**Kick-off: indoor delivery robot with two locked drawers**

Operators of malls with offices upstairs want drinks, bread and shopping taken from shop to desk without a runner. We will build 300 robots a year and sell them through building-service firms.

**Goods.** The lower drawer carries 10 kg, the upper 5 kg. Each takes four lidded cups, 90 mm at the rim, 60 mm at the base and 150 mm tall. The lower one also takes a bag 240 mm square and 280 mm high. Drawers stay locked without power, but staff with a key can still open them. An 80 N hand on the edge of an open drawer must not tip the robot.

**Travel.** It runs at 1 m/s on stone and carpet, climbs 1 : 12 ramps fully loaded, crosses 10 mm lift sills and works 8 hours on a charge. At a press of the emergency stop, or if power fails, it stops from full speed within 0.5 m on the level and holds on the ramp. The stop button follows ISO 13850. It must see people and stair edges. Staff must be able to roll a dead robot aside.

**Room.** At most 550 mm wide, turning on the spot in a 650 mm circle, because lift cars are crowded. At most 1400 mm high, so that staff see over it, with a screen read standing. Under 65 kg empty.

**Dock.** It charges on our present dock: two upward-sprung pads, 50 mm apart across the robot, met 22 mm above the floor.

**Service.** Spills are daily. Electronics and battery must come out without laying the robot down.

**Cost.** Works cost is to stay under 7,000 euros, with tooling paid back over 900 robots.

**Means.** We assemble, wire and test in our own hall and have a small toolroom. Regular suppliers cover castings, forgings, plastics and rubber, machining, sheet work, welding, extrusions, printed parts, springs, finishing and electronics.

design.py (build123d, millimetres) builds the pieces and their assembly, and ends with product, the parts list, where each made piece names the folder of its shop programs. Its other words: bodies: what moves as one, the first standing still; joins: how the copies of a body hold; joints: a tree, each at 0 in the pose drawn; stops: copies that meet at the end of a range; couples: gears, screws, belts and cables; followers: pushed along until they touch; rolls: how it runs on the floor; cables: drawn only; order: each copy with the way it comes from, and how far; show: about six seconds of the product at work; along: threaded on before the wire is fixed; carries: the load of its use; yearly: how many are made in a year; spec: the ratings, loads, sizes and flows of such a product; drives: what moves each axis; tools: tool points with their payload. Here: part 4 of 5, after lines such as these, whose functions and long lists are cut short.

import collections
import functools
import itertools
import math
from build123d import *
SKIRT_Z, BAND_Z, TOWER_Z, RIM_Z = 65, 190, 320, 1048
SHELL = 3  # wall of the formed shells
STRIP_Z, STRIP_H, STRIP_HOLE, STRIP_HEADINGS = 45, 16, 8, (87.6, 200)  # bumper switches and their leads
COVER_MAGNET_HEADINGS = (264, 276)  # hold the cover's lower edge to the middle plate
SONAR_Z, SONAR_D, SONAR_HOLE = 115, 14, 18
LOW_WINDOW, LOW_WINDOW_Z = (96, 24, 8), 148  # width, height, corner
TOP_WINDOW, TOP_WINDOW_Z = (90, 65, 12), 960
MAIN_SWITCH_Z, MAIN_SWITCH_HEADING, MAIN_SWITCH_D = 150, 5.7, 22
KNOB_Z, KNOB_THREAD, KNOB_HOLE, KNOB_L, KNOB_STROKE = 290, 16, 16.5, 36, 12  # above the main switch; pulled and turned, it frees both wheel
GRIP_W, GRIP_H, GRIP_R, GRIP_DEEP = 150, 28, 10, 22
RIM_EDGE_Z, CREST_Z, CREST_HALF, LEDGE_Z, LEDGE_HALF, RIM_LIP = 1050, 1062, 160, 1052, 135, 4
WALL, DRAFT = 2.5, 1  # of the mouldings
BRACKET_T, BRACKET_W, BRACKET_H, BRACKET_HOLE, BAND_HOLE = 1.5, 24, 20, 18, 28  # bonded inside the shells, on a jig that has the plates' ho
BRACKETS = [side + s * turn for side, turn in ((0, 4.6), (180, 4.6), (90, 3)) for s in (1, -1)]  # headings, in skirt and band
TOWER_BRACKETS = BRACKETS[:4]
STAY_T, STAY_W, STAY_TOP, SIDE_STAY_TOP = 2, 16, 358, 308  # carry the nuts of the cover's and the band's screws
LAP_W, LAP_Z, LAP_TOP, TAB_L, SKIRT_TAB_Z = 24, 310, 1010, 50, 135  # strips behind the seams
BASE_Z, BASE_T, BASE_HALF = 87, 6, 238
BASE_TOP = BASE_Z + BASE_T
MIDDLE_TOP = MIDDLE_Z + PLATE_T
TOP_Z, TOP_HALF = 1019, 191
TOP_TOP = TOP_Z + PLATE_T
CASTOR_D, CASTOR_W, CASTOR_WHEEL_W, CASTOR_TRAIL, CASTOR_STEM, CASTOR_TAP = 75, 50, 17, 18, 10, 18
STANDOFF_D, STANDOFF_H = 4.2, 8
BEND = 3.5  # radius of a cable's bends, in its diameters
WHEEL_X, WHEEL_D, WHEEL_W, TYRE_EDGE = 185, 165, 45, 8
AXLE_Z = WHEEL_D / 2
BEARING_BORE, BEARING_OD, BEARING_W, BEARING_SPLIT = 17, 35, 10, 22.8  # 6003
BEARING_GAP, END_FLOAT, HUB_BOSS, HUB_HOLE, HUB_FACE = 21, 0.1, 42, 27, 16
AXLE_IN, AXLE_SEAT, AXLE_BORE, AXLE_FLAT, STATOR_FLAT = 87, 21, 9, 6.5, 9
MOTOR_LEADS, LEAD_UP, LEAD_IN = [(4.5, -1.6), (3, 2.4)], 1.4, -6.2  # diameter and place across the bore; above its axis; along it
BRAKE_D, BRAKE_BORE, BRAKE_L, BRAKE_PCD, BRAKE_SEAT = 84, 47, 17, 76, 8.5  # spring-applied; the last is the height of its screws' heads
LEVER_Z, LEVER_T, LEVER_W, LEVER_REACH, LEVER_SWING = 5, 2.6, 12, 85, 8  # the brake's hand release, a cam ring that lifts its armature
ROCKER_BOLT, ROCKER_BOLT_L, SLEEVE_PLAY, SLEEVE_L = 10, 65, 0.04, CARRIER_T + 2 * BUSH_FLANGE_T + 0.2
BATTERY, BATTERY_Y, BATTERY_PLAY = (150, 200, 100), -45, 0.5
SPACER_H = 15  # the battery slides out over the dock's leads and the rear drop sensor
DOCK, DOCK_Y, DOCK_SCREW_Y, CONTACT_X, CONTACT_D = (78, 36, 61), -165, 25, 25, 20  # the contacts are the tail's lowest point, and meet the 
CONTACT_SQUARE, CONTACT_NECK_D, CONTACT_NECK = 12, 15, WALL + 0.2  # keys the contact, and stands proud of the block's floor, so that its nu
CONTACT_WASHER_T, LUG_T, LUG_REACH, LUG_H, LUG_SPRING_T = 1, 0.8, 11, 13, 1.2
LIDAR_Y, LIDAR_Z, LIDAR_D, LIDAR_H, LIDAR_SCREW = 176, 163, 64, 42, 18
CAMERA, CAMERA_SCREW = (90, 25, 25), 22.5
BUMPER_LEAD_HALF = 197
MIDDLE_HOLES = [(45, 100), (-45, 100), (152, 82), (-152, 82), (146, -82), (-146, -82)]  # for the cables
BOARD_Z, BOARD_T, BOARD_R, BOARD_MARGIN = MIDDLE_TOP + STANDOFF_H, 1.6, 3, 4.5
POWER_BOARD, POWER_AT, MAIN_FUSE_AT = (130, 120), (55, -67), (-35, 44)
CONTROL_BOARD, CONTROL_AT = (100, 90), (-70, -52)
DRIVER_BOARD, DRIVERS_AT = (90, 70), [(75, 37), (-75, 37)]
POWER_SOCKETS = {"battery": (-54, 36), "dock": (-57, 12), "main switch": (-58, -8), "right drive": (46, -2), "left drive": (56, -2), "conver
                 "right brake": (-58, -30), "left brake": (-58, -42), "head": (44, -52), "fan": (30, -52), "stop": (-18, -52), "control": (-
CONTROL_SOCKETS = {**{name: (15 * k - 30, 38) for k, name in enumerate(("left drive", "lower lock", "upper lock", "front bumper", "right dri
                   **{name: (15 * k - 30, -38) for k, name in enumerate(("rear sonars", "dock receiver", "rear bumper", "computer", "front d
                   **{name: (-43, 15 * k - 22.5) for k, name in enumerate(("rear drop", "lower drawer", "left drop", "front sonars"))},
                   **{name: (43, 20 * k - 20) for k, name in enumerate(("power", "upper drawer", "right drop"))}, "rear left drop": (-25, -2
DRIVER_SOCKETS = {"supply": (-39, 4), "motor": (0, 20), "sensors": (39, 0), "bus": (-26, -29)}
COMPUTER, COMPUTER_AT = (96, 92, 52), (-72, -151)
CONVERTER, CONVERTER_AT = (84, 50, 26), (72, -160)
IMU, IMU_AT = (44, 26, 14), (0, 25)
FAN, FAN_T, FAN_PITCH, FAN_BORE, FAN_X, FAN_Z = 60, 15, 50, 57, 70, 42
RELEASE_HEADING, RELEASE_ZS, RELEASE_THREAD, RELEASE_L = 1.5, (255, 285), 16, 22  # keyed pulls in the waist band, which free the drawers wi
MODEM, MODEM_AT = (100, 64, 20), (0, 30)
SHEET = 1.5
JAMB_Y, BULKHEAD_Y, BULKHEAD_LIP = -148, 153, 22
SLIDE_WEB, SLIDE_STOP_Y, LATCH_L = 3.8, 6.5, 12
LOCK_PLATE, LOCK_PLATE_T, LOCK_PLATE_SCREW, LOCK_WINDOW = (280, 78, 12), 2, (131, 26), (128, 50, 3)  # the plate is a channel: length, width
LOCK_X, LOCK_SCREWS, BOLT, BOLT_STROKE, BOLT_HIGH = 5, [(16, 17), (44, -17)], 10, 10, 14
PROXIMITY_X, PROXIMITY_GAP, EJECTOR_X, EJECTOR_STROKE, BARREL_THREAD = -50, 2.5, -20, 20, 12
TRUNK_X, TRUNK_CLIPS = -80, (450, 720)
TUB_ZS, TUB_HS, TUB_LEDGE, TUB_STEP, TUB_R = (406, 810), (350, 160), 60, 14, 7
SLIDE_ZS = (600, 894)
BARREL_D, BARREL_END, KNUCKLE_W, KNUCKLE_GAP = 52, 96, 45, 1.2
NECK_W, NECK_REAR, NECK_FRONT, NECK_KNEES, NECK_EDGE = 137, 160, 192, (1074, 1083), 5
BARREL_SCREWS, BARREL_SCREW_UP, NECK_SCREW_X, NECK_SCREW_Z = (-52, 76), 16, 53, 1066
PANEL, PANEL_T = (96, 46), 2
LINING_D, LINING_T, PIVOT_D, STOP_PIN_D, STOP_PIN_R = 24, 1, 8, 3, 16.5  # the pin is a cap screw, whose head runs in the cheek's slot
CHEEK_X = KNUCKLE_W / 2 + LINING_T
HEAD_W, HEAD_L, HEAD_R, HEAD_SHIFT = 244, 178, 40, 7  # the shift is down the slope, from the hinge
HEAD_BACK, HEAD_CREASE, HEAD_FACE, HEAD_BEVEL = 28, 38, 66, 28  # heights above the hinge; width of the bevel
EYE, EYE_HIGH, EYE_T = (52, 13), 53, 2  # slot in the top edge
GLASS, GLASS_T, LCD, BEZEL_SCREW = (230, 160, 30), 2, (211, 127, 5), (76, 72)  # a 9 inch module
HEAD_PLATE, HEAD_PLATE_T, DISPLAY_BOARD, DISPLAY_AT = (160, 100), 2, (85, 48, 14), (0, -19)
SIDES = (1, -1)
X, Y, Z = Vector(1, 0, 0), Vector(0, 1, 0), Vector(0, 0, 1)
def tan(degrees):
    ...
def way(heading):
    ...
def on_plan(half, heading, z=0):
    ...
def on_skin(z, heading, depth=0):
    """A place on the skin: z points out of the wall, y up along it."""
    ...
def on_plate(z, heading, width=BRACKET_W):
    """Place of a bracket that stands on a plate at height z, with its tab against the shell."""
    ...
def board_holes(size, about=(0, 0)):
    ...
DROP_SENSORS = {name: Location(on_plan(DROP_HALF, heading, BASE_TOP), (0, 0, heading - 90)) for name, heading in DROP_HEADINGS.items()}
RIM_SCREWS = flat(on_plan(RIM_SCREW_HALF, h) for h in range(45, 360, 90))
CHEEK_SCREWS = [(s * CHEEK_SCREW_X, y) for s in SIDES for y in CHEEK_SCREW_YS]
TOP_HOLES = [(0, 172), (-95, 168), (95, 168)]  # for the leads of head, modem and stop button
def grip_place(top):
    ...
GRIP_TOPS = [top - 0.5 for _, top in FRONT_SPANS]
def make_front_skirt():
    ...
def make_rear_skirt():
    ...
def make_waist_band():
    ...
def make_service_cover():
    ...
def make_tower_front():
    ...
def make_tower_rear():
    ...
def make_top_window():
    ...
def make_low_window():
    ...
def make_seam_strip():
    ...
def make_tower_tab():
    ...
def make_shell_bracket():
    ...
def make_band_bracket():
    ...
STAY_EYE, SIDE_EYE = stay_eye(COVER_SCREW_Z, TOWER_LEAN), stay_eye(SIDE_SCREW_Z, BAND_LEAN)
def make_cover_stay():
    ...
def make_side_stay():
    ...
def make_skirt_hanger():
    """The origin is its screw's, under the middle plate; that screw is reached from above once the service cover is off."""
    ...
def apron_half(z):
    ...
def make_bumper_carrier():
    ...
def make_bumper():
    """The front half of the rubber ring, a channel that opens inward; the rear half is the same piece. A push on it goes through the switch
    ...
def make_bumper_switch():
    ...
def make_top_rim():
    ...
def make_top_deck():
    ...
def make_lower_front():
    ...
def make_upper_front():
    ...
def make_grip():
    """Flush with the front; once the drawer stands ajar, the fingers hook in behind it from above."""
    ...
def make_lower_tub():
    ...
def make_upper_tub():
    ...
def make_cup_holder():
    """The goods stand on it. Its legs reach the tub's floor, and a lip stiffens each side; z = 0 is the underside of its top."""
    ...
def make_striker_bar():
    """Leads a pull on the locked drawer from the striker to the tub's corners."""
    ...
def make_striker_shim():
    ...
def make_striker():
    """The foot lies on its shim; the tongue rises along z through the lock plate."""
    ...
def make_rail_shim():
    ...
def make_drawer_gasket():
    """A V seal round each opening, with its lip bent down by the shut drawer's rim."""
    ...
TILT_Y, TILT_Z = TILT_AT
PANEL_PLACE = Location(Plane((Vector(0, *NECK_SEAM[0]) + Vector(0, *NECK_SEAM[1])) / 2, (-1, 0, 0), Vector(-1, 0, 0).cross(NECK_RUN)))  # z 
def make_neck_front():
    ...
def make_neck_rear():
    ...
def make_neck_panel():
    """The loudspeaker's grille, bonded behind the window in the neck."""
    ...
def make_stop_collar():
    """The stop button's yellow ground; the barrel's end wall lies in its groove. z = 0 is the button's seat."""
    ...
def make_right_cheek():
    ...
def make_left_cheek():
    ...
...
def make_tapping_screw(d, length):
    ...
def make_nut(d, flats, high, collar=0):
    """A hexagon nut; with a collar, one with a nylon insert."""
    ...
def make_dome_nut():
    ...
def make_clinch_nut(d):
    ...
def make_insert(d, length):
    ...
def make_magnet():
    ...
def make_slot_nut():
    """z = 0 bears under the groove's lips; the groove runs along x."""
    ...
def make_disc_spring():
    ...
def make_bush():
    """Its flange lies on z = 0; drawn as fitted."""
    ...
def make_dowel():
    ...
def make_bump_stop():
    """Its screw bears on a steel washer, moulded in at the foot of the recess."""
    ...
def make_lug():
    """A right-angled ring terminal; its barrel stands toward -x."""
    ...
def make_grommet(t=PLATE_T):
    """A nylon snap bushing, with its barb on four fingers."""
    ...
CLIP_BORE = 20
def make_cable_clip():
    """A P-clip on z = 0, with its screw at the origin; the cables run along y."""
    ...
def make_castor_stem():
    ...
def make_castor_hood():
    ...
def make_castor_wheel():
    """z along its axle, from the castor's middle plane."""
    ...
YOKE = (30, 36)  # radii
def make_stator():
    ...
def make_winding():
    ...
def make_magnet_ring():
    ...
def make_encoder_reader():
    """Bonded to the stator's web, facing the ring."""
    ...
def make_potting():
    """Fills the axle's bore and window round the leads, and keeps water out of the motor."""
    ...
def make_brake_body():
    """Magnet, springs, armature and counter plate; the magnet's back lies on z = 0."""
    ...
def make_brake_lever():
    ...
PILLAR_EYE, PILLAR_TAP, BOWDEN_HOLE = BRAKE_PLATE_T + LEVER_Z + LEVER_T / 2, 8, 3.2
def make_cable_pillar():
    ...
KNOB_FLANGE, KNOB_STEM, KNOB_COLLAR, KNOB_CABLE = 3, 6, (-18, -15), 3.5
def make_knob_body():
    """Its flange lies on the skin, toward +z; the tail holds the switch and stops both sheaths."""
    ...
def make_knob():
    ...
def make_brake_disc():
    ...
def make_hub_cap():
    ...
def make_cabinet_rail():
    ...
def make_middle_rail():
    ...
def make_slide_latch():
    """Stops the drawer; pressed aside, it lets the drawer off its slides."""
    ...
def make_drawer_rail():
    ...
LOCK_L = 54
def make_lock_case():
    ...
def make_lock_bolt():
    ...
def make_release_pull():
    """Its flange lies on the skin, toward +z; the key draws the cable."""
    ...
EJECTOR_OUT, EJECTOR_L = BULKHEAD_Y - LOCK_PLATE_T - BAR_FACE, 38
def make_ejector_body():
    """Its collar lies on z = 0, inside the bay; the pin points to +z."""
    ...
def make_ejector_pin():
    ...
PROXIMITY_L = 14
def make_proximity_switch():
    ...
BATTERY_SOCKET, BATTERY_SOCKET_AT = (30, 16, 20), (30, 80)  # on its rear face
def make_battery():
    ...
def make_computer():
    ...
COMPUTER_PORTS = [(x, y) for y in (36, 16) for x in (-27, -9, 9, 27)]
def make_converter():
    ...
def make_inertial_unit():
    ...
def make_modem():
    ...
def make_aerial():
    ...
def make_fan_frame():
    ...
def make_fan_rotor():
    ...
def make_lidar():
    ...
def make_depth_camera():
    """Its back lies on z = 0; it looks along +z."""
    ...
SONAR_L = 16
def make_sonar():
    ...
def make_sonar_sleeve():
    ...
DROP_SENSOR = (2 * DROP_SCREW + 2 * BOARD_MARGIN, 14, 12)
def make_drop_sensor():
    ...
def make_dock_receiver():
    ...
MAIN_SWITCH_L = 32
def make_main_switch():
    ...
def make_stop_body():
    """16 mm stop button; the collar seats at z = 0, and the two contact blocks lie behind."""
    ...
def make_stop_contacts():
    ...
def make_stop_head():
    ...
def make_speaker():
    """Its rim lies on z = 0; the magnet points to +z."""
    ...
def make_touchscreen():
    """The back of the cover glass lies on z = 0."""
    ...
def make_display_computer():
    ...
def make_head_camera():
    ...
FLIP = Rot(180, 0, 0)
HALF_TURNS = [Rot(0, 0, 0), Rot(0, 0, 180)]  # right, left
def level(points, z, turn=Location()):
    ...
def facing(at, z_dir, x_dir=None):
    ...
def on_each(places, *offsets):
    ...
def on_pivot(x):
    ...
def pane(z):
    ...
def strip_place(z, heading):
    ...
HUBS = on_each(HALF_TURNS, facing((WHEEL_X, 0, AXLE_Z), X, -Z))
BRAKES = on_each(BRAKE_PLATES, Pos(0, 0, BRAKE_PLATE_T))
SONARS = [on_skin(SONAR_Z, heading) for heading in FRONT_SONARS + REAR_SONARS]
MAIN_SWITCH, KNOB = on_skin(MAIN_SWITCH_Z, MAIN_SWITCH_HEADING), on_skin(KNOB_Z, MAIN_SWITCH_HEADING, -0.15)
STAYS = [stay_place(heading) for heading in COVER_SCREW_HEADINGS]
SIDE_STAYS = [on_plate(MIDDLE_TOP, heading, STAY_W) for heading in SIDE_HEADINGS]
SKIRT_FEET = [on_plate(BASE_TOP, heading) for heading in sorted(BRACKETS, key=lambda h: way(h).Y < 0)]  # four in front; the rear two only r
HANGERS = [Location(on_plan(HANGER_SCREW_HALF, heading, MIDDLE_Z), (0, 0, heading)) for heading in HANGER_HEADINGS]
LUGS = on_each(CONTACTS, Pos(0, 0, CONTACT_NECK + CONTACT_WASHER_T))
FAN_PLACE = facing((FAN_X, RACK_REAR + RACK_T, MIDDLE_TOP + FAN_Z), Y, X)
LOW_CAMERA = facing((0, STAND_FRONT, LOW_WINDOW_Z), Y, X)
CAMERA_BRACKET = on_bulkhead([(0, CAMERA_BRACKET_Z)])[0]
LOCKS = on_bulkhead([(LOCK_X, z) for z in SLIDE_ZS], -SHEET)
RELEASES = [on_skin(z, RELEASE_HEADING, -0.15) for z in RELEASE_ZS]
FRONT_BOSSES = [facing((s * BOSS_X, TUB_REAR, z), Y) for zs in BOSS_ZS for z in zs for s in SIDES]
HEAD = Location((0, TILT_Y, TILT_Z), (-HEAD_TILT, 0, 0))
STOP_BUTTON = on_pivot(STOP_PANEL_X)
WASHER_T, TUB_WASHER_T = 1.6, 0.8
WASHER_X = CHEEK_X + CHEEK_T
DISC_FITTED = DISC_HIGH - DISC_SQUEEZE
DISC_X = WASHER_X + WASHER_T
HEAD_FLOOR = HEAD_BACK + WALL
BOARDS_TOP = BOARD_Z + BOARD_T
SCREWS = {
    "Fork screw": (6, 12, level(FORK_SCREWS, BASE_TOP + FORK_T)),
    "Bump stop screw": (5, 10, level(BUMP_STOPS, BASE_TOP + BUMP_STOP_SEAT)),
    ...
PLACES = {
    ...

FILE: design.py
    "Front insert": FRONT_BOSSES, "Grip": [grip_place(top) for top in (*GRIP_TOPS, BAND_Z)],
    # Skin
    "Bumper": HALF_TURNS, "Bumper switch": HALF_TURNS, "Sonar": SONARS, "Sonar sleeve": SONARS,
    "Main switch": [MAIN_SWITCH], "Main switch nut": [MAIN_SWITCH * FLIP * Pos(0, 0, SHELL + 0.2)],
    "Brake knob body": [KNOB], "Brake knob": [KNOB], "Brake knob nut": [KNOB * FLIP * Pos(0, 0, SHELL + 0.25)],
    "Dock receiver": [on_skin(BAND_Z - GRIP_H / 2, 270, WALL + 0.1) * FLIP], "Low window": [pane(LOW_WINDOW_Z)], "Top window": [pane(TOP_WINDOW_Z)],
    "Shell bracket": SKIRT_FEET + [on_plate(TOP_TOP, heading) for heading in TOWER_BRACKETS], "Skirt nut": on_each(SKIRT_FEET[:4], Pos(-BRACKET_HOLE, 0, BRACKET_T)),
    "Skirt hanger": HANGERS, "Hanger nut": on_each(HANGERS, Pos(0, 0, -BRACKET_T) * FLIP), "Skirt tab": [strip_place(SKIRT_TAB_Z, heading) for heading in (0, 180)],
    "Side stay": SIDE_STAYS, "Side nut": on_each(SIDE_STAYS, SIDE_EYE * FLIP * Pos(0, 0, STAY_T)),
    "Cover magnet": [on_skin(MIDDLE_TOP, heading, SHELL + 0.15) * FLIP for heading in COVER_MAGNET_HEADINGS],
    "Band bracket": [on_plate(MIDDLE_TOP, heading) for heading in BRACKETS], "Cover stay": STAYS, "Stay nut": on_each(STAYS, STAY_EYE * FLIP * Pos(0, 0, STAY_T)),
    "Seam strip": [strip_place(TOWER_Z, heading) * Pos(0, LAP_Z - TOWER_Z) for heading in (0, 180)], "Tower tab": [strip_place(TOWER_Z, 90) * Pos(0, LAP_Z - TOWER_Z)],
    "Top deck": [Pos(0, 0, LEDGE_Z)], "Deck magnet": level(RIM_SCREWS, LEDGE_Z, FLIP),
    # Neck and head
    "Right cheek": [on_pivot(CHEEK_X)], "Left cheek": [facing((-CHEEK_X, TILT_Y, TILT_Z), -X, -Y)], "Cheek nut": level(CHEEK_SCREWS, TOP_Z, FLIP),
    "Friction lining": [on_pivot(s * KNUCKLE_W / 2) for s in SIDES], "Pivot washer": [on_pivot(s * WASHER_X) for s in SIDES],
    "Disc spring": [on_pivot(DISC_X), on_pivot(DISC_X + 2 * DISC_FITTED) * FLIP], "Pivot bolt": [on_pivot(DISC_X + 2 * DISC_FITTED)], "Pivot nut": [on_pivot(-DISC_X)],
    "Stop pin": [HEAD * facing((KNUCKLE_W / 2, 0, -STOP_PIN_R), X)],
    "Barrel screw": [facing((x, TILT_Y - WALL, TILT_Z + BARREL_SCREW_UP), -Y) for x in BARREL_SCREWS],
    "Neck screw": [facing((s * NECK_SCREW_X, NECK_REAR, NECK_SCREW_Z), -Y) for s in SIDES],
    "Neck panel": [PANEL_PLACE], "Speaker": [PANEL_PLACE * Pos(0, 0, PANEL_T)],
    **dict.fromkeys(["Stop collar", "Stop button body", "Stop button head", "Stop button contacts"], [STOP_BUTTON]), "Stop button nut": [STOP_BUTTON * FLIP * Pos(0, 0, 2)],
    "Head knuckle": [HEAD], "Head housing": [HEAD], "Head plate": [HEAD * Pos(0, 0, HEAD_FLOOR)],
    "Head standoff": on_each([HEAD], *level(board_holes(DISPLAY_BOARD, DISPLAY_AT), HEAD_FLOOR)), "Display computer": on_each([HEAD], *level([DISPLAY_AT], HEAD_FLOOR + STANDOFF_H)),
    **dict.fromkeys(["Head window", "Head camera"], [HEAD * EYE_PLACE * Pos(0, 0, -EYE_T)]),
    "Bezel": [HEAD * Pos(0, 0, BEZEL_Z)], "Bezel insert": on_each([HEAD], *level(BEZEL_SCREWS, BEZEL_Z)), "Bezel screw": on_each([HEAD], *level(BEZEL_SCREWS, BEZEL_Z + WALL)),
    "Touchscreen": [HEAD * Pos(0, HEAD_SHIFT, BEZEL_Z + WALL)],
}


def placed(name, piece):
    return [place * piece for place in PLACES[name]]


def screws(name):
    return placed(name, make_button_screw(*SCREWS[name][:2]))


# ---- Words for the product
def names(*kinds):
    return [f"{kind}-{n + 1}" for kind in kinds for n in range(len(PLACES[kind]))]


def share(k, *kinds, of=2):
    """The copies that belong to the k-th of several like units."""
    return [name for kind in kinds for name in names(kind)[k * len(PLACES[kind]) // of:(k + 1) * len(PLACES[kind]) // of]]


def place_of(name):
    kind, n = name.rsplit("-", 1)
    return PLACES[kind][int(n) - 1]


def xyz(vector):
    return [round(v, 4) + 0 for v in vector]


def axis_of(name):
    return place_of(name).z_axis.direction


def joined(how, copies, hosts):
    """Each host takes an equal run of the copies."""
    return [[name, hosts[n * len(hosts) // len(copies)], how] for n, name in enumerate(copies)]


def put(copies, direction=None, travel=0, **more):
    return {"put": copies, **({"from": xyz(direction), "travel": travel} if travel else {}), **more}


def fit(copies, travel=25, side=1):
    """Steps that bring each copy in along its own axis."""
    steps = {}
    for name in copies:
        steps.setdefault(tuple(xyz(axis_of(name) * side)), []).append(name)
    return [put(together, direction, travel) for direction, together in steps.items()]


def unit(name, steps, direction=None, travel=0, **more):
    """A group that is built aside, and its way in."""
    return [{"group": name, "steps": steps}, put(["@" + name], direction, travel, **more)]


def made(material, finish, folder=None, **more):
    return {"folder": folder, "material": material, "finish": finish, **more}


def bought(name, material=None, finish=None, grams=None, *threads, **more):
    entry = {"bought": name, "material": material, "finish": finish, "grams": grams, "threads": list(threads), **more}
    return {key: value for key, value in entry.items() if value}


def thread(d, start, end, at=(0, 0), male=False, pitch=None):
    return {"male": male, "d": d, "pitch": pitch or PITCH[d], "from": [*at, start], "to": [*at, end]}


def joint(name, kind, on, at, axis, **more):
    return {"name": name, "type": kind, "on": on, "moves": name, "at": xyz(at), "axis": xyz(axis), **more}


HANDS, DRAWERS = ("right", "left"), ("lower", "upper")
RUNNERS = [f"{which} {hand} runner" for which in DRAWERS for hand in HANDS]


def drawn_out(k, far):
    return dict.fromkeys([f"{DRAWERS[k]} drawer", *RUNNERS[2 * k:2 * k + 2]], far / 2)


def drive_steps(k):
    """A hub motor is built up on its axle, and clamped in its carrier."""
    hand, out, own = HANDS[k], X * SIDES[k], lambda *kinds: share(k, *kinds)
    covers = []
    for n, direction in enumerate((-out, out)):
        inside = [put(own(("Brake cover", "Hub cover")[n])), put([own("Bearing inner ring")[n], own("Bearing outer ring")[n]], -direction, 15)]
        inside += [] if n else [put(own("Encoder ring"), out, 10)]
        covers.append(unit(f"{hand} {('inner', 'outer')[n]} cover", inside, direction, (95, 70)[n]))
    return [
        put(own("Axle")),
        *unit(f"{hand} stator", [put(own("Stator", "Winding")), put(own("Encoder reader"), -out, 20)], out, 40),
        put(own("Potting"), in_place="poured"), *covers[0],
        *unit(f"{hand} rotor", [put(own("Wheel rim")), put(own("Magnet ring"), out, 40), put(own("Tyre"), out, 50)], out, 50),
        *covers[1], *fit(own("Hub screw")), *fit(own("Hub cap")),
        *unit(f"{hand} brake", [put(own("Brake plate")), put(own("Brake body", "Brake disc", "Brake lever"), out, 20), *fit(own("Brake screw"))], -out, 70),
        *unit(f"{hand} carrier", [put(own("Carrier")), *fit(own("Bush"), 15), *fit(own("Rocker sleeve"), 45), *fit(own("Cable pillar"), 10), *fit(own("Pillar screw"), 50)], Z, 30),
        put(own("Axle clamp"), -Z, 20), *fit(own("Clamp screw")), *fit(own("Brake plate screw"), 50),
    ]


def drawer_steps(k):
    own, level_name = lambda *kinds: share(k, *kinds), DRAWERS[k].capitalize()
    front = [put([f"{level_name} front-1"]), *fit(own("Front insert"), 12), put([f"Grip-{k + 1}"], -Y, 30)]
    return [
        put([f"{level_name} tub-1"]), *fit(own("Rail shim"), 15, -1), *fit(own("Drawer rail"), 15, -1), *fit(own("Rail screw")), *fit(own("Rail nut")),
        *unit(f"{DRAWERS[k]} bar", [put(own("Striker bar")), *fit(own("Bar nut"), 5)], Y, 15), *fit(own("Tub washer"), 5), *fit(own("Bar screw")),
        put(own("Striker shim"), Y, 15), *unit(f"{DRAWERS[k]} striker", [put(own("Striker")), *fit(own("Striker nut"), 5)], Y, 15), *fit(own("Striker screw")),
        *unit(f"{DRAWERS[k]} front", front, -Y, 30), put(own("Front screw"), path=[[0, 60, 0], [0, 0, TUB_HS[k]]]), put(own("Cup holder"), Z, TUB_HS[k]),
    ]


def lock_steps(k):
    own = lambda *kinds: share(k, *kinds)
    return [put(own("Lock plate")), *fit(own("Lock nut"), 5), put(own("Lock case", "Lock bolt"), Y, 20), *fit(own("Lock screw")),
            put(own("Ejector body", "Ejector pin"), -Y, 45), *fit(own("Ejector nut"), 40), *fit(own("Proximity switch")), *fit(own("Proximity nut"))]


def catches(k):
    """What gives way as a drawer goes in."""
    return {f"Lock bolt-{k + 1}": [BOLT_STROKE, 0, 0], **{name: xyz(place_of(name).y_axis.direction * -SLIDE_STOP_Y) for name in share(k, "Slide latch")}}


def skirt_steps(k):
    sonars = [names(kind)[:3] if k == 0 else names(kind)[3:] for kind in ("Sonar sleeve", "Sonar")]
    feet = names("Shell bracket")[:4] if k == 0 else names("Shell bracket")[4:6]
    steps = [put([("Front skirt-1", "Rear skirt-1")[k]]), put(feet, -Z, 40), *fit(sonars[0], 12), *fit(sonars[1], 25, -1)]
    if k == 0:
        return steps + [*fit(names("Skirt nut"), 5), put(["Low window-1"], Y, 10), *fit(["Main switch-1"], 40), *fit(["Main switch nut-1"], 35)]
    hangers = [step for n, place in enumerate(HANGERS) for step in unit(f"hanger {n + 1}", [put(share(n, "Skirt hanger")), *fit(share(n, "Hanger nut"), 5)], place.x_axis.direction * -1, 20)]
    return steps + [*hangers, *fit(names("Skirt tab"), 10, -1), put(["Grip-3"], -Y, 30), *fit(["Dock receiver-1"], 3)]


# ---- Harness
RED_WIRE, BLACK_WIRE, GREY_WIRE, BLUE_WIRE = "red rubber", "black rubber", "grey rubber", "blue rubber"
LEVELS = itertools.count(271, 2)  # each cable crosses the rack at a height of its own


def cable(d, finish, *corners_, bend=BEND):
    """Straight runs with round bends. A body's name among the corners holds for those that follow."""
    points, bodies, on = [], [], "frame"
    for corner in corners_:
        if isinstance(corner, str):
            on = corner
        else:
            points.append(Vector(*corner))
            bodies.append(on)
    runs = [(b - a).normalized() for a, b in zip(points, points[1:])]
    through = [(bodies[0], points[0], runs[0])]
    for on, corner, before, after in zip(bodies[1:], points[1:], runs, runs[1:]):
        back = bend * d * tan(before.get_angle(after) / 2)
        through += [(on, corner - before * back, before), (on, corner + after * back, after)]
    through.append((bodies[-1], points[-1], runs[-1]))
    return {"d": d, "finish": finish, "through": [[on, [round(v, 2) for v in at], xyz(along)] for on, at, along in through]}


def spot(place, x=0, y=0, z=0):
    return (place * Pos(x, y, z)).position


def socket(at, sockets, name, dx=0, dy=0):
    return Vector(at[0] + sockets[name][0] + dx, at[1] + sockets[name][1] + dy, BOARDS_TOP)


def power(name, dx=0, dy=0):
    return socket(POWER_AT, POWER_SOCKETS, name, dx, dy)


def control(name):
    return socket(CONTROL_AT, CONTROL_SOCKETS, name)


def driver(k, name):
    return socket(DRIVERS_AT[k], DRIVER_SOCKETS, name)


def port(n):
    return Vector(*COMPUTER_AT, BOARD_Z + COMPUTER[2] + 2) + Vector(*COMPUTER_PORTS[n])


def over(start, end):
    """Up from one point, across the rack, and down to a socket."""
    high, (x, y, _) = next(LEVELS), start
    return [start, (x, y, high), (end.X, end.Y, high), end]


def rise(hole, dx, dy, z, end):
    """From under the middle plate through one of its grommets to a socket."""
    return over((MIDDLE_HOLES[hole][0] + dx, MIDDLE_HOLES[hole][1] + dy, z), end)


def trunk(n, z, start):
    """From a socket up the bulkhead, in the n-th place of the bundle."""
    x, y, _ = Vector(TRUNK_X, BULKHEAD_Y + SHEET + CLIP_BORE / 2 + 1.5) + way(45 * n) * (6.5 if n < 8 else 0)
    return over((x, y, z), start)[::-1]


def motor_leads(k):
    """Phases and sensors leave through the hollow axle, the brake's lead beside the wheel; each rises free and passes over the rocker's pivot, where it moves least."""
    s, hub, on = SIDES[k], HUBS[k], f"{HANDS[k]} suspension"
    mouth = driver(k, "motor") + Vector(0, 15, 2.5)  # this socket lies flat
    for (d, side), finish, ends in zip(MOTOR_LEADS, (BLACK_WIRE, GREY_WIRE), ([mouth + Y * 46, mouth], [driver(k, "sensors")])):
        dx = s * side * 1.2
        x, y, high = s * (WHEEL_X - AXLE_IN - 16), spot(hub, 0, side).Y, 188 + 1.5 * side
        yield cable(d, finish, on, spot(hub, YOKE[0] - 4, side, LEAD_IN), spot(hub, -LEAD_UP, side, LEAD_IN), (x, y, AXLE_Z + LEAD_UP), (x, y, high),
                    "frame", (s * 88, 45, high), (s * 88, 75, high), *rise(k, s * -3 + dx, -3, high, ends[0]), *ends[1:])
    x, y, z = Vector(spot(BRAKES[k], z=LEVER_Z / 2)) + Y.rotate(Axis.X, 130) * BRAKE_D / 2
    yield cable(3, BLACK_WIRE, on, (x, y, z), (x, y, 195), "frame", (x, 50, 195), *rise(2 + k, -4 * s, 3, 195, power(f"{HANDS[k]} brake")))


def brake_cable(k):
    """A Bowden cable from a brake's lever, through its pillar, to the knob."""
    eye, collar = spot(BRAKES[k], -LEVER_REACH, 0, LEVER_Z + LEVER_T / 2) + Y * LEVER_W / 2, spot(KNOB, 0, -KNOB_CABLE * SIDES[k], KNOB_COLLAR[0])
    axis = KNOB.z_axis.direction
    behind = collar - axis * (collar.X - abs(eye.X)) / axis.X  # in line with the knob, above the right lever
    across = [(eye.X, behind.Y, behind.Z)] if k else []
    return cable(3, BLACK_WIRE, f"{HANDS[k]} brake lever", eye, f"{HANDS[k]} suspension", (eye.X, behind.Y, eye.Z), "frame", *across, behind, "brake knob", collar, bend=10)


def sonar_back(n, side, more=0):
    return spot(SONARS[n], 3 * side, 0, -SONAR_L - more)


def sonar_link(a, b, side, *between):
    return cable(2.5, GREY_WIRE, sonar_back(a, side), sonar_back(a, side, 11), *between, sonar_back(b, -side, 11), sonar_back(b, -side))


def neck_run(x):
    """Up the neck and through the knuckle's slot to the display computer."""
    plug = HEAD_FLOOR + STANDOFF_H + 8.5
    return [(x, 176, 1080), "head", spot(HEAD, x, 42, 0), spot(HEAD, x, 18, 0), spot(HEAD, x, 18, plug), spot(HEAD, x, DISPLAY_AT[1] + DISPLAY_BOARD[1] / 2, plug)]


def drop_lead(name, z):
    x, y, _ = DROP_SENSORS[name].position
    return [(x, y, BASE_TOP + DROP_SENSOR[2]), (x, y, z)]


def bumper_lead(n, z):
    return [on_plan(half, STRIP_HEADINGS[n], high) for half, high in ((apron_half(STRIP_Z) - 0.5, STRIP_Z), (BUMPER_LEAD_HALF, STRIP_Z), (BUMPER_LEAD_HALF, z))]


def dock_lead(s):
    """Low along the base plate, out of the battery's way."""
    y, low = DOCK_Y + 2 * s, BASE_TOP + 6.5
    lug = spot(LUGS[SIDES.index(s)], -LUG_REACH, 0, LUG_H)
    return [lug, lug + Z * 10, (0, y, 76), (0, y, low), (70 - 2 * s, y, low), (122 - 2 * s, 2 * s - 88, low)]


def rear_drop_lead():
    """It leaves sideways, under the battery's way."""
    y, low = DROP_SENSORS["rear"].position.Y, BASE_TOP + 8
    return [(9 - DROP_SENSOR[0] / 2, y, low), (-60, y, low), (-65, -160, low), (-122, -90, low)]


def release_cable(k):
    """A Bowden cable from the lock's tail to its keyed pull."""
    tail, ferrule, x, z = spot(LOCKS[k], -LOCK_L, 0, BOLT_HIGH), spot(RELEASES[k], z=-RELEASE_L), 95 + 5 * k, 359 + 4 * k
    behind = spot(RELEASES[k], z=12 * k - 52 - RELEASE_L)  # in line with the pull; the upper cable rises outside the lower
    return cable(3, BLACK_WIRE, tail, (x, tail.Y, tail.Z), (x, tail.Y, z), (behind.X, behind.Y, z), behind, ferrule, bend=10)


BATTERY_OUT = spot(PLACES["Battery"][0], BATTERY_SOCKET_AT[0] + BATTERY_SOCKET[0] / 2, -(BATTERY[1] + BATTERY_SOCKET[1]) / 2, BATTERY_SOCKET_AT[1])
CONVERTER_TOP = Vector(*CONVERTER_AT, BOARD_Z + CONVERTER[2]) + Y * 16
TOP_CAMERA = CAMERA_BRACKET * CAMERA_SEAT
XT60, XT30, XH = 3.6, 2.5, 1.25  # half the pitch of the plugs' pins

CABLES = [
    # Supply
    *(cable(4, finish, BATTERY_OUT + Z * s * XT60, BATTERY_OUT + X * 55 + Z * s * XT60, (118, -90, BATTERY_OUT.Z + s * XT60), *rise(4, -3, s * -2.2, BATTERY_OUT.Z + s * XT60, power("battery", 0, s * XT60))) for s, finish in zip(SIDES, (RED_WIRE, BLACK_WIRE))),
    cable(3, GREY_WIRE, spot(MAIN_SWITCH, z=-MAIN_SWITCH_L), *rise(2, 2, 5, MAIN_SWITCH_Z - 1, power("main switch"))),
    cable(2.5, GREY_WIRE, spot(KNOB, -4, 0, -KNOB_L), spot(KNOB, -4, 0, -KNOB_L - 25), power("brake knob") + Z * (KNOB_Z - BOARDS_TOP), power("brake knob")),
    *(cable(3, finish, *dock_lead(s), *rise(4, 4, 2 * s, 125, power("dock", 0, s * XT30))) for s, finish in zip(SIDES, (RED_WIRE, BLACK_WIRE))),
    *(cable(5, BLACK_WIRE, *over(power(f"{hand} drive"), driver(k, "supply"))) for k, hand in enumerate(HANDS)),
    cable(4.5, GREY_WIRE, *over(power("control"), control("power"))), cable(3.5, BLACK_WIRE, *over(power("converter"), CONVERTER_TOP - X * 15)),
    # Drives
    *motor_leads(0), *motor_leads(1), brake_cable(0), brake_cable(1), *(cable(3, GREY_WIRE, *over(control(f"{hand} drive"), driver(k, "bus"))) for k, hand in enumerate(HANDS)),
    # Low sensors
    cable(2.5, GREY_WIRE, *drop_lead("front", 120), (-60, 160, 120), *rise(1, -4.5, 1.5, 120, control("front drop"))),
    *(cable(2.5, GREY_WIRE, *drop_lead(hand, 140), (s * 168, 100, 140), *rise(2 + k, 5 * s, 0, 140, control(f"{hand} drop"))) for k, (s, hand) in enumerate(zip(SIDES, HANDS))),
    cable(2.5, GREY_WIRE, *rear_drop_lead(), *rise(5, -2, -3, 125, control("rear drop"))),
    *(cable(2.5, GREY_WIRE, *drop_lead(f"rear {hand}", 150), (s * 168, -100, 150), *rise(4 + k, s, 5.5 * s, 150, control(f"rear {hand} drop"))) for k, (s, hand) in enumerate(zip(SIDES, HANDS))),
    cable(2.5, BLACK_WIRE, *bumper_lead(0, 110), (60, 160, 110), *rise(0, 0, 4, 110, control("front bumper"))), cable(2.5, BLACK_WIRE, *bumper_lead(1, 138), (-165, -92, 138), *rise(5, 3, -3, 138, control("rear bumper"))),
    sonar_link(0, 1, 1), sonar_link(1, 2, 1), cable(2.5, GREY_WIRE, sonar_back(2, 1), sonar_back(2, 1, 11), (-182, 168, 130), (-178, 92, 155), *rise(3, -2, 5, 155, control("front sonars"))),
    sonar_link(7, 6, -1, (216, -100, SONAR_Z), (190, -165, SONAR_Z)), sonar_link(6, 5, -1), sonar_link(5, 4, -1), sonar_link(4, 3, -1, (-190, -165, SONAR_Z), (-216, -100, SONAR_Z)),
    cable(2.5, GREY_WIRE, sonar_back(3, -1), sonar_back(3, -1, 11), (-217, -17, 195), *rise(5, -3, 2, 195, control("rear sonars"))),
    cable(2.5, GREY_WIRE, spot(PLACES["Dock receiver"][0], z=10), spot(PLACES["Dock receiver"][0], z=35), (-105, -190, 175), (-120, -90, 175), *rise(5, 2, 2, 175, control("dock receiver"))),
    *(cable(1.4, finish, *over(spot(FAN_PLACE, s - FAN / 3, -FAN / 2, FAN_T / 2), power("fan", -s * XH))) for s, finish in zip(SIDES, (RED_WIRE, BLACK_WIRE))),
    # Computer
    cable(3.5, BLACK_WIRE, *over(CONVERTER_TOP + X * 15, port(7))), cable(3, BLUE_WIRE, *over(control("computer"), port(6))), cable(3, BLUE_WIRE, *over((*IMU_AT, BOARD_Z + IMU[2]), port(3))),
    cable(3.5, BLUE_WIRE, (-LIDAR_D / 2, LIDAR_Y, LIDAR_Z + 5), (-70, LIDAR_Y, LIDAR_Z + 5), *rise(1, 3.5, 3, LIDAR_Z + 5, port(2))),
    cable(3.5, BLUE_WIRE, spot(LOW_CAMERA, -CAMERA[0] / 2, 0, CAMERA[2] / 2), spot(LOW_CAMERA, -75, 0, CAMERA[2] / 2), *rise(1, -1, 4, LOW_WINDOW_Z, port(1))),
    # Trunk: locks, camera, radio, head and stop button
    *(cable(3, BLACK_WIRE, *trunk(n, z - 70, control(f"{which} lock")), spot(lock, -LOCK_L / 2, -70, 17), spot(lock, -LOCK_L / 2, -12, 17)) for n, which, z, lock in zip((0, 7), DRAWERS, SLIDE_ZS, LOCKS)),
    *(cable(3, GREY_WIRE, *trunk(n, z - 100, control(f"{which} drawer")), (PROXIMITY_X, 180, z - 45), (PROXIMITY_X, 180, z), (PROXIMITY_X, BULKHEAD_Y - LOCK_PLATE_T + PROXIMITY_L, z)) for n, which, z in zip((1, 2), DRAWERS, SLIDE_ZS)),
    cable(3.5, BLUE_WIRE, *trunk(3, spot(TOP_CAMERA, z=CAMERA[2] / 2).Z, port(0)), spot(TOP_CAMERA, CAMERA[0] / 2 + 15, 0, CAMERA[2] / 2), spot(TOP_CAMERA, CAMERA[0] / 2, 0, CAMERA[2] / 2)),
    cable(3.5, BLUE_WIRE, *trunk(4, 930, port(4)), (*TOP_HOLES[1], 990), (*TOP_HOLES[1], 1037), (-20, 95, 1037), (-20, MODEM_AT[1] + MODEM[1] / 2, 1037)),
    cable(3.5, BLUE_WIRE, *trunk(5, 1005, port(5)), (-4, TOP_HOLES[0][1], 1005), (-4, TOP_HOLES[0][1], 1045), *neck_run(-4)),
    cable(3.5, BLACK_WIRE, *trunk(8, 998, power("head")), (0, TOP_HOLES[0][1], 998), (0, TOP_HOLES[0][1], 1045), *neck_run(0)),
    cable(3.5, GREY_WIRE, *trunk(6, 991, power("stop")), (*TOP_HOLES[2], 991), (*TOP_HOLES[2], 1037), (38, 177, 1037), (38, 177, 1080), (38, 118, 1138), spot(STOP_BUTTON, 4.4, -6.7, -33)),
    release_cable(0), release_cable(1),
    # Head
    *(cable(1.4, finish, spot(PLACES["Speaker"][0], -x, 0, 5.5), spot(PLACES["Speaker"][0], -x, 0, 13), *neck_run(x)[1:]) for x, finish in ((3.5, RED_WIRE), (5.5, BLACK_WIRE))),
    cable(2, BLUE_WIRE, "head", spot(HEAD, DISPLAY_BOARD[0] / 2 - 9, DISPLAY_AT[1], 47), spot(HEAD, 60, DISPLAY_AT[1], 47), spot(HEAD, 60, DISPLAY_AT[1], HEAD_FACE - GLASS_T - LCD[2])),
    cable(2, BLUE_WIRE, "head", spot(PLACES["Head camera"][0], z=-8), spot(PLACES["Head camera"][0], z=-16), spot(HEAD, 0, -52, 47), spot(HEAD, 0, DISPLAY_AT[1] - DISPLAY_BOARD[1] / 2, 47)),
]


if __name__ == "__main__":
    assembly = Compound(children=[
        *placed("Base plate", make_base_plate()),  # Base plate
        *placed("Ballast plate", make_ballast_plate()),  # Ballast plate
        *placed("Bumper carrier", make_bumper_carrier()),  # Bumper carrier
        *placed("Front skirt", make_front_skirt()),  # Front skirt
        *placed("Rear skirt", make_rear_skirt()),  # Rear skirt
        *placed("Waist band", make_waist_band()),  # Waist band
        *placed("Service cover", make_service_cover()),  # Service cover
        *placed("Tower front", make_tower_front()),  # Tower front
        *placed("Tower rear", make_tower_rear()),  # Tower rear
        *placed("Top rim", make_top_rim()),  # Top rim
        *placed("Lower front", make_lower_front()),  # Lower front
        *placed("Upper front", make_upper_front()),  # Upper front
        *placed("Neck front", make_neck_front()),  # Neck front
        *placed("Neck rear", make_neck_rear()),  # Neck rear
        *placed("Middle plate", make_middle_plate()),  # Middle plate
        *placed("Top plate", make_top_plate()),  # Top plate
        *placed("Short post", make_short_post()),  # Short post
        *placed("Tall post", make_tall_post()),  # Tall post
        *placed("Castor stem", make_castor_stem()),  # Castor stem
        *placed("Castor hood", make_castor_hood()),  # Castor hood
        *placed("Castor wheel", make_castor_wheel()),  # Castor wheel
        *placed("Castor nut", make_nut(CASTOR_STEM, 16, 5)),  # Castor nut
        *placed("Grommet", make_grommet()),  # Grommet
        *placed("Base grommet", make_grommet(BASE_T)),  # Base grommet
        *placed("Axle", make_axle()),  # Axle
        *placed("Potting", make_potting()),  # Potting
        *placed("Stator", make_stator()),  # Stator
        *placed("Winding", make_winding()),  # Winding
        *placed("Encoder reader", make_encoder_reader()),  # Encoder reader
        *placed("Magnet ring", make_magnet_ring()),  # Magnet ring
        *placed("Wheel rim", make_wheel_rim()),  # Wheel rim
        *placed("Tyre", make_tyre()),  # Tyre
        *placed("Hub cover", make_hub_cover()),  # Hub cover
        *placed("Brake cover", make_brake_cover()),  # Brake cover
        *placed("Brake plate", make_brake_plate()),  # Brake plate
        *placed("Brake body", make_brake_body()),  # Brake body
        *placed("Brake disc", make_brake_disc()),  # Brake disc
        *placed("Brake lever", make_brake_lever()),  # Brake lever
        *placed("Cable pillar", make_cable_pillar()),  # Cable pillar
        *placed("Pillar screw", make_cap_screw(5, 45)),  # Pillar screw
        *placed("Brake plate screw", make_cap_screw(5, 45)),  # Brake plate screw
        *placed("Hub cap", make_hub_cap()),  # Hub cap
        *placed("Encoder ring", ring(HUB_BOSS + 0.04, 50, HUB_FACE - BEARING_GAP / 2)),  # Encoder ring
        *placed("Bearing inner ring", ring(BEARING_BORE, BEARING_SPLIT, BEARING_W)),  # Bearing inner ring
        *placed("Bearing outer ring", ring(BEARING_SPLIT + 0.1, BEARING_OD, BEARING_W)),  # Bearing outer ring
        *placed("Carrier", make_carrier()),  # Carrier
        *placed("Axle clamp", make_axle_clamp()),  # Axle clamp
        *placed("Clamp screw", make_cap_screw(6, 20)),  # Clamp screw
        *placed("Bush", make_bush()),  # Bush
        *placed("Rocker sleeve", make_rocker_sleeve()),  # Rocker sleeve

        *placed("Rocker fork", make_rocker_fork()),  # Rocker fork
        *placed("Fork dowel", make_dowel()),  # Fork dowel
        *placed("Rocker bolt", make_cap_screw(ROCKER_BOLT, ROCKER_BOLT_L)),  # Rocker bolt
        *placed("Rocker nut", make_nut(ROCKER_BOLT, 16, 8.4, 3)),  # Rocker nut
        *placed("Bump stop", make_bump_stop()),  # Bump stop
        *placed("Tray spacer", ring(5.3, 10, SPACER_H)),  # Tray spacer
        *placed("Battery tray", make_battery_tray()),  # Battery tray
        *placed("Tray nut", make_clinch_nut(5)),  # Tray nut
        *placed("Battery", make_battery()),  # Battery
        *placed("Battery stop", make_battery_stop()),  # Battery stop
        *placed("Battery strap", make_battery_strap()),  # Battery strap
        *placed("Battery pad", make_battery_pad()),  # Battery pad
        *placed("Contact block", make_contact_block()),  # Contact block
        *placed("Charging contact", make_charging_contact()),  # Charging contact
        *placed("Contact washer", ring(5.3, CONTACT_NECK_D, CONTACT_WASHER_T)),  # Contact washer
        *placed("Contact lug", make_lug()),  # Contact lug
        *placed("Contact spring washer", ring(5.3, 11, LUG_SPRING_T)),  # Contact spring washer
        *placed("Contact nut", make_nut(5, 8, 4.7)),  # Contact nut
        *placed("Drop sensor", make_drop_sensor()),  # Drop sensor
        *placed("Lidar stand", make_lidar_stand()),  # Lidar stand
        *placed("Lidar", make_lidar()),  # Lidar
        *placed("Depth camera", make_depth_camera()),  # Depth camera
        *placed("Slot wall", make_slot_wall()),  # Slot wall
        *placed("Slot floor", make_slot_floor()),  # Slot floor
        *placed("Liner nut", make_slot_nut()),  # Liner nut
        *placed("Control rack", make_control_rack()),  # Control rack
        *placed("Rack standoff", ring(3, STANDOFF_D, STANDOFF_H)),  # Rack standoff
        *placed("Power board", make_power_board()),  # Power board
        *placed("Control board", make_control_board()),  # Control board
        *placed("Driver board", make_driver_board()),  # Driver board
        *placed("Computer", make_computer()),  # Computer
        *placed("Converter", make_converter()),  # Converter
        *placed("Inertial unit", make_inertial_unit()),  # Inertial unit
        *placed("Fan frame", make_fan_frame()),  # Fan frame
        *placed("Fan rotor", make_fan_rotor()),  # Fan rotor
        *placed("Fan nut", make_clinch_nut(4)),  # Fan nut
        *placed("Release pull", make_release_pull()),  # Release pull
        *placed("Release nut", make_nut(RELEASE_THREAD, 19, 4)),  # Release nut
        *placed("Modem", make_modem()),  # Modem
        *placed("Aerial", make_aerial()),  # Aerial
        *placed("Right wall", make_right_wall()),  # Right wall
        *placed("Left wall", make_left_wall()),  # Left wall
        *placed("Shelf", make_shelf()),  # Shelf
        *placed("Bay floor", make_bay_floor()),  # Bay floor
        *placed("Floor hatch", make_floor_hatch()),  # Floor hatch
        *placed("Hatch nut", make_clinch_nut(4)),  # Hatch nut
        *placed("Slot nut", make_slot_nut()),  # Slot nut
        *placed("Shelf nut", make_clinch_nut(4)),  # Shelf nut
        *placed("Bulkhead", make_bulkhead()),  # Bulkhead
        *placed("Bulkhead nut", make_clinch_nut(4)),  # Bulkhead nut
        *placed("Cable clip", make_cable_clip()),  # Cable clip
        *placed("Camera bracket", make_camera_bracket()),  # Camera bracket
        *placed("Lock plate", make_lock_plate()),  # Lock plate
        *placed("Lock nut", make_clinch_nut(4)),  # Lock nut
        *placed("Lock case", make_lock_case()),  # Lock case
        *placed("Lock bolt", make_lock_bolt()),  # Lock bolt
        *placed("Ejector body", make_ejector_body()),  # Ejector body
        *placed("Ejector pin", make_ejector_pin()),  # Ejector pin
        *placed("Ejector nut", make_nut(BARREL_THREAD, 17, 4)),  # Ejector nut
        *placed("Proximity switch", make_proximity_switch()),  # Proximity switch
        *placed("Proximity nut", make_nut(BARREL_THREAD, 17, 4)),  # Proximity nut
        *placed("Drawer gasket", make_drawer_gasket()),  # Drawer gasket
        *placed("Cabinet rail", make_cabinet_rail()),  # Cabinet rail
        *placed("Middle rail", make_middle_rail()),  # Middle rail
        *placed("Slide latch", make_slide_latch()),  # Slide latch
        *placed("Drawer rail", make_drawer_rail()),  # Drawer rail
        *placed("Rail shim", make_rail_shim()),  # Rail shim
        *placed("Rail nut", make_dome_nut()),  # Rail nut
        *placed("Lower tub", make_lower_tub()),  # Lower tub
        *placed("Upper tub", make_upper_tub()),  # Upper tub
        *placed("Cup holder", make_cup_holder()),  # Cup holder
        *placed("Striker bar", make_striker_bar()),  # Striker bar
        *placed("Bar nut", make_clinch_nut(4)),  # Bar nut
        *placed("Tub washer", ring(4.3, 9, TUB_WASHER_T)),  # Tub washer
        *placed("Striker shim", make_striker_shim()),  # Striker shim
        *placed("Striker", make_striker()),  # Striker
        *placed("Striker nut", make_clinch_nut(4)),  # Striker nut
        *placed("Front insert", make_insert(4, 8)),  # Front insert
        *placed("Grip", make_grip()),  # Grip
        *placed("Bumper", make_bumper()),  # Bumper
        *placed("Bumper switch", make_bumper_switch()),  # Bumper switch
        *placed("Sonar", make_sonar()),  # Sonar
        *placed("Sonar sleeve", make_sonar_sleeve()),  # Sonar sleeve
        *placed("Main switch", make_main_switch()),  # Main switch
        *placed("Main switch nut", make_nut(MAIN_SWITCH_D, 25, 4)),  # Main switch nut
        *placed("Brake knob body", make_knob_body()),  # Brake knob body
        *placed("Brake knob", make_knob()),  # Brake knob
        *placed("Brake knob nut", make_nut(KNOB_THREAD, 19, 4)),  # Brake knob nut
        *placed("Dock receiver", make_dock_receiver()),  # Dock receiver
        *placed("Low window", make_low_window()),  # Low window
        *placed("Top window", make_top_window()),  # Top window
        *placed("Shell bracket", make_shell_bracket()),  # Shell bracket
        *placed("Skirt nut", make_clinch_nut(4)),  # Skirt nut
        *placed("Skirt hanger", make_skirt_hanger()),  # Skirt hanger
        *placed("Hanger nut", make_clinch_nut(4)),  # Hanger nut
        *placed("Skirt tab", make_tower_tab()),  # Skirt tab
        *placed("Band bracket", make_band_bracket()),  # Band bracket
        *placed("Cover stay", make_cover_stay()),  # Cover stay
        *placed("Stay nut", make_clinch_nut(5)),  # Stay nut
        *placed("Side stay", make_side_stay()),  # Side stay
        *placed("Side nut", make_clinch_nut(4)),  # Side nut
        *placed("Cover magnet", make_magnet()),  # Cover magnet
        *placed("Seam strip", make_seam_strip()),  # Seam strip
        *placed("Tower tab", make_tower_tab()),  # Tower tab
        *placed("Top deck", make_top_deck()),  # Top deck
        *placed("Deck magnet", make_magnet()),  # Deck magnet
        *placed("Right cheek", make_right_cheek()),  # Right cheek
        *placed("Left cheek", make_left_cheek()),  # Left cheek
        *placed("Cheek nut", make_clinch_nut(5)),  # Cheek nut
        *placed("Friction lining", make_friction_lining()),  # Friction lining
        *placed("Pivot washer", ring(8.4, 16, WASHER_T)),  # Pivot washer
        *placed("Disc spring", make_disc_spring()),  # Disc spring
        *placed("Pivot bolt", make_cap_screw(PIVOT_D, 70)),  # Pivot bolt
        *placed("Pivot nut", make_nut(PIVOT_D, 13, 6.8, 2.4)),  # Pivot nut
        *placed("Stop pin", make_cap_screw(STOP_PIN_D, 10)),  # Stop pin
        *placed("Barrel screw", make_tapping_screw(2.9, 13)),  # Barrel screw
        *placed("Neck screw", make_tapping_screw(2.9, 22)),  # Neck screw
        *placed("Neck panel", make_neck_panel()),  # Neck panel
        *placed("Speaker", make_speaker()),  # Speaker
        *placed("Stop collar", make_stop_collar()),  # Stop collar
        *placed("Stop button body", make_stop_body()),  # Stop button body
        *placed("Stop button head", make_stop_head()),  # Stop button head
        *placed("Stop button contacts", make_stop_contacts()),  # Stop button contacts
        *placed("Stop button nut", make_nut(16, 18, 3.9)),  # Stop button nut
        *placed("Head knuckle", make_head_knuckle()),  # Head knuckle
        *placed("Head housing", make_head_housing()),  # Head housing
        *placed("Head plate", make_head_plate()),  # Head plate
        *placed("Head standoff", ring(3, STANDOFF_D, STANDOFF_H)),  # Head standoff
        *placed("Display computer", make_display_computer()),  # Display computer
        *placed("Head window", make_head_window()),  # Head window
        *placed("Head camera", make_head_camera()),  # Head camera
        *placed("Bezel", make_bezel()),  # Bezel
        *placed("Bezel insert", make_insert(3, 5)),  # Bezel insert
        *placed("Bezel screw", make_countersunk_screw(3, 8)),  # Bezel screw
        *placed("Touchscreen", make_touchscreen()),  # Touchscreen
        *screws("Fork screw"),  # Fork screw
        *screws("Bump stop screw"),  # Bump stop screw
        *screws("Short post foot screw"),  # Short post foot screw
        *screws("Short post head screw"),  # Short post head screw
        *screws("Tall post foot screw"),  # Tall post foot screw
        *screws("Tall post head screw"),  # Tall post head screw
        *screws("Hub screw"),  # Hub screw
        *screws("Brake screw"),  # Brake screw
        *screws("Strap screw"),  # Strap screw
        *screws("Battery stop screw"),  # Battery stop screw
        *screws("Contact block screw"),  # Contact block screw
        *screws("Drop sensor screw"),  # Drop sensor screw
        *screws("Stand screw"),  # Stand screw
        *screws("Lidar screw"),  # Lidar screw
        *screws("Low camera screw"),  # Low camera screw
        *screws("Liner screw"),  # Liner screw
        *screws("Skirt screw"),  # Skirt screw
        *screws("Bumper screw"),  # Bumper screw
        *screws("Hanger screw"),  # Hanger screw
        *screws("Ballast screw"),  # Ballast screw
        *screws("Hatch screw"),  # Hatch screw
        *screws("Rack screw"),  # Rack screw
        *screws("Rack guide screw"),  # Rack guide screw
        *screws("Board screw"),  # Board screw
        *screws("Fan screw"),  # Fan screw
        *screws("Shelf screw"),  # Shelf screw
        *screws("Slide screw"),  # Slide screw
        *screws("Bulkhead screw"),  # Bulkhead screw
        *screws("Lock screw"),  # Lock screw
        *screws("Lock plate screw"),  # Lock plate screw
        *screws("Bracket screw"),  # Bracket screw
        *screws("Clip screw"),  # Clip screw
        *screws("Top camera screw"),  # Top camera screw
        *screws("Modem screw"),  # Modem screw
        *screws("Band screw"),  # Band screw
        *screws("Stay screw"),  # Stay screw
        *screws("Side screw"),  # Side screw
        *screws("Cover screw"),  # Cover screw
        *screws("Tower screw"),  # Tower screw
        *screws("Rim screw"),  # Rim screw
        *screws("Cheek screw"),  # Cheek screw
        *screws("Knuckle screw"),  # Knuckle screw
        *screws("Display screw"),  # Display screw
        *screws("Rail screw"),  # Rail screw
        *screws("Front screw"),  # Front screw
        *screws("Striker screw"),  # Striker screw
        *screws("Bar screw"),  # Bar screw
    ])

WHITE, PALE, GREY, DARK, BLACK = "#e4e5e6 plastic", "#d6d8da plastic", "#77797c plastic", "#38393b plastic", "black plastic"
STEEL, SHEET_STEEL, ALLOY, SHEET_ALLOY = "mild steel S235", "galvanised steel DX51D", "aluminium 6061-T6", "aluminium 5052-H32"
CASTOR = "service robot castor with two 75 mm wheels, 50 wide, 18 offset, M10 stem, 60 kg"
SLIDE = "ball-bearing drawer slide 35 x 300, full extension, detachable, 25 kg"
MOTOR = "frameless outer-rotor brushless motor kit 124 x 24, 27 slots, 30 poles, Hall sensors, 24 V 150 W, 0.8 N m/A, 5 N m rated, 12 N m peak"
ENCODER = "magnetic ring encoder 42 x 50, 4096 counts, 5 V"
BRAKE = "spring-applied hollow-shaft brake 84 x 17 for a 32 square hub, 4 N m, released by 24 V 11 W or by its hand lever, 15 N"
BRAKE_KNOB = "twist-lock pull knob for two 3 mm Bowden cables, M16 x 1, 12 mm stroke, with an NC switch 30 V 1 A"
LOCK = "solenoid bolt lock 24 V 28 W pulsed, 30 N over a 10 mm stroke, sprung shut, with an eye for a release cable and a flyback diode"
EJECTOR = "sprung push-out plunger M12 x 1, 20 mm stroke, 8 to 12 N"
STOP = "emergency stop switch for a 16 mm hole, 30 mm mushroom head, two NC contacts, 30 V 3 A"
COOLING_FAN = "axial fan 60 x 60 x 15, 12 V, 28 m3/h"
SLOT_NUT = bought("slot nut M4 for slot 6, with spring ball", "zinc steel", "zinc steel", 3, thread(4, 1.3, -3.4))
PANEL_NUT = bought("thin nut M16 x 1, 19 across flats", "brass", "nickel", 4, thread(16, 0, 4, pitch=1))
BARREL_NUT = bought("thin nut M12 x 1, 17 across flats", "brass", "nickel", 5, thread(12, 0, 4, pitch=1))

MADE = {
    **{name: made("ABS", WHITE) for name in ("Front skirt", "Rear skirt", "Waist band", "Service cover", "Tower front", "Tower rear", "Seam strip", "Tower tab")}, "Skirt tab": made("ABS", WHITE, "tower_tab"),
    **{name: made("ABS", WHITE) for name in ("Top rim", "Lower front", "Upper front")},
    **{name: made("ABS", PALE) for name in ("Neck front", "Neck rear", "Head housing")},
    "Top deck": made("ABS", DARK), "Bezel": made("ABS", BLACK), "Neck panel": made("ABS", DARK), "Grip": made("PC", GREY),
    "Bumper carrier": made("ABS", BLACK), "Bumper": made("rubber EPDM", "#242526 rubber"), "Contact block": made("ABS V0", BLACK),
    **{name: made("acrylic", BLACK) for name in ("Top window", "Low window", "Head window")},
    **{name: made("HDPE", PALE) for name in ("Lower tub", "Upper tub")}, "Cup holder": made(SHEET_ALLOY, "aluminium"),
    **{name: made(STEEL, "zinc steel") for name in ("Base plate", "Ballast plate", "Middle plate", "Axle clamp", "Rocker fork", "Brake plate", "Lock plate", "Striker bar", "Striker")},
    **{name: made(SHEET_ALLOY, "aluminium") for name in ("Top plate", "Control rack", "Right wall", "Left wall", "Shelf", "Bay floor", "Floor hatch", "Bulkhead", "Rail shim", "Head plate")},
    "Slot wall": made(SHEET_ALLOY, "black paint"), "Slot floor": made(SHEET_ALLOY, "black paint"),
    **{name: made("aluminium 6063-T6", "aluminium") for name in ("Short post", "Tall post")},
    **{name: made(SHEET_STEEL, "zinc steel") for name in ("Shell bracket", "Band bracket", "Skirt hanger", "Cover stay", "Side stay", "Battery tray", "Battery strap", "Battery stop",
                                                            "Lidar stand", "Camera bracket", "Right cheek", "Left cheek", "Striker shim")},
    "Axle": made("steel C45", "blackened steel"), "Rocker sleeve": made("stainless steel 303", "stainless steel"),
    **{name: made(ALLOY, "aluminium") for name in ("Wheel rim", "Hub cover", "Brake cover", "Carrier")},
    "Head knuckle": made(ALLOY, "#d6d8da paint"), "Tyre": made("rubber NR", "#4a4b4d rubber"),
    "Friction lining": made("phenolic laminate", "brown plastic"),
    "Battery pad": made("foam", "black foam"),
    "Charging contact": made("brass C360", "nickel"), "Stop collar": made("acetal (POM)", "#e8c010 plastic"),
    **{name: made("FR4", "green") for name in ("Power board", "Control board", "Driver board")},
}

BOUGHT = {
    **{name: bought(f"ISO7380 M{d}x{length}", finish="blackened steel" if name == "Cover screw" else None) for name, (d, length, _) in SCREWS.items()},
    "Clamp screw": bought("ISO4762 M6x20"), "Brake plate screw": bought("ISO4762 M5x45"), "Stop pin": bought("ISO4762 M3x10"), "Pivot bolt": bought("ISO4762 M8x70"),
    "Bezel screw": bought("ISO10642 M3x8"), "Pillar screw": bought("ISO4762 M5x45"), "Rocker bolt": bought("ISO4762 M10x65"), "Rocker nut": bought("ISO7040 M10"), "Fork dowel": bought("ISO2338 5x10"),
    "Barrel screw": bought("TAPPING 2.9x13", finish="blackened steel"), "Neck screw": bought("TAPPING 2.9x22"),
    "Castor nut": bought("ISO4035 M10"), "Pivot nut": bought("ISO7040 M8"), "Contact nut": bought("ISO4032 M5"), "Rail nut": bought("DIN1587 M4"),
    **{name: bought("CLINCH M4") for name in ("Shelf nut", "Bulkhead nut", "Skirt nut", "Fan nut", "Lock nut", "Bar nut", "Striker nut", "Hanger nut", "Side nut", "Hatch nut")},
    **{name: bought("CLINCH M5") for name in ("Stay nut", "Cheek nut", "Tray nut")},
    "Rack standoff": bought("STANDOFF M3x8"), "Head standoff": bought("STANDOFF M3x8"), "Front insert": bought("INSERT M4x8"), "Bezel insert": bought("INSERT M3x5"),
    "Slot nut": SLOT_NUT, "Liner nut": SLOT_NUT, "Ejector nut": BARREL_NUT, "Proximity nut": BARREL_NUT,
    "Contact washer": bought("tinned brass washer 5.3 x 15 x 1", "brass", "nickel", 1.3), "Contact lug": bought("right-angled ring terminal M5 for 2.5 mm2, tinned copper, crimped", "copper", "nickel", 1.8),
    "Contact spring washer": bought("conical spring washer DIN 6796, 5.3 x 11 x 1.2", "spring steel", "zinc steel", 0.7),  # pressed flat
    "Pivot washer": bought("ISO7089 M8"), "Tub washer": bought("ISO7089 M4"), "Deck magnet": bought("MAGNET 8x3"), "Cover magnet": bought("MAGNET 8x3"),
    "Tray spacer": bought("aluminium round spacer M5 x 15, plain, outside 10", "aluminium", "aluminium", 2.28),
    "Potting": bought("silicone potting compound", "silicone", "#55575a rubber", 3),
    "Release pull": bought("keyed release lock for a 3 mm Bowden cable, M16 x 1, 12 mm stroke", "zinc", "chrome", 30, thread(RELEASE_THREAD, -12, 0, male=True, pitch=1)),  # its plug turns with the key
    "Release nut": PANEL_NUT, "Brake knob nut": PANEL_NUT,
    "Brake knob body": bought(BRAKE_KNOB, "zinc", "chrome", 36, thread(KNOB_THREAD, -12, 0, male=True, pitch=1)), "Brake knob": bought(BRAKE_KNOB, "pa6", BLACK, 12),  # it locks by a quarter turn
    "Drawer gasket": bought("self-adhesive V seal 9 x 5 with a 0.8 lip, mitred into two frames", "rubber EPDM", "black rubber", 40),
    "Disc spring": bought("disc spring DIN 2093 A, 16 x 8.2 x 0.9, 1010 N", "spring steel", "blackened steel", 1.05),
    "Bearing inner ring": bought("BEARING 6003"), "Bearing outer ring": bought("BEARING 6003"),  # the sealed kind, 2RS C3, set with retaining compound
    "Bush": bought("flanged plain bush 16 x 18 x 12, flange 24, plastic", "filled pa6 with solid lubricant", DARK, 1.22),
    "Brake body": bought(BRAKE, "steel", "zinc steel", 430), "Brake disc": bought(BRAKE, "friction lining", "brown plastic", 25), "Brake lever": bought(BRAKE, "steel", "zinc steel", 34),
    "Cable pillar": bought("stop pillar for a 3 mm Bowden cable, 10 x 16, tapped M5", "steel", "zinc steel", 8, thread(5, 0, PILLAR_TAP)),
    "Bump stop": bought("rubber buffer 25 x 12 with a moulded-in washer for M5, 70 Shore A", "rubber", "black rubber", 7),
    "Grommet": bought("nylon snap bushing for a 20 mm hole, 4 mm panel", "pa6", BLACK, 0.9, flexible=True),
    "Base grommet": bought("nylon snap bushing for a 20 mm hole, 6 mm panel", "pa6", BLACK, 1, flexible=True),
    "Cable clip": bought("nylon P-clip 20, M4", "pa6", BLACK, 2),
    "Hub cap": bought("hole plug 27 mm, flat head 31", "pa6", BLACK, 2),
    "Castor stem": bought(CASTOR, "zinc steel", "zinc steel", 35.2, thread(10, 0, 15, male=True)), "Castor hood": bought(CASTOR, "pa6", BLACK, 56), "Castor wheel": bought(CASTOR, "pa6", BLACK, 42),
    "Cabinet rail": bought(SLIDE, "zinc steel", "zinc steel", 111), "Middle rail": bought(SLIDE, "zinc steel", "zinc steel", 105), "Drawer rail": bought(SLIDE, "zinc steel", "zinc steel", 84),
    "Slide latch": bought(SLIDE, "acetal", BLACK, 0.3),
    "Stator": bought(MOTOR, "steel", "steel", 720), "Winding": bought(MOTOR, "copper", "copper", 330), "Magnet ring": bought(MOTOR, "steel", "nickel", 420),
    "Encoder ring": bought(ENCODER, "ferrite", DARK, 14), "Encoder reader": bought(ENCODER, "plastic", BLACK, 2),
    "Lock case": bought(LOCK, "zinc steel", "zinc steel", 150), "Lock bolt": bought(LOCK, "steel", "nickel", 18),
    "Ejector body": bought(EJECTOR, "brass", "nickel", 24, thread(12, -EJECTOR_L, 0, male=True, pitch=1)), "Ejector pin": bought(EJECTOR, "acetal", WHITE, 3),
    "Proximity switch": bought("inductive proximity switch M12 x 1, 4 mm, NPN, 10 to 30 V", "brass", "nickel", 18, thread(12, -PROXIMITY_L, 0, male=True, pitch=1)),
    "Battery": bought("lithium-ion battery pack 25.2 V 30 Ah, 7 by 6 cells 21700, with protection board, fuse, thermistor and handle", "plastic", "#27466e plastic", 5000),
    "Computer": bought("fanless navigation computer 19 V 25 W", "aluminium", "black paint", 620),
    "Converter": bought("DC-DC converter 18 to 36 V in, 19 V 4 A out", "aluminium", "aluminium", 190),
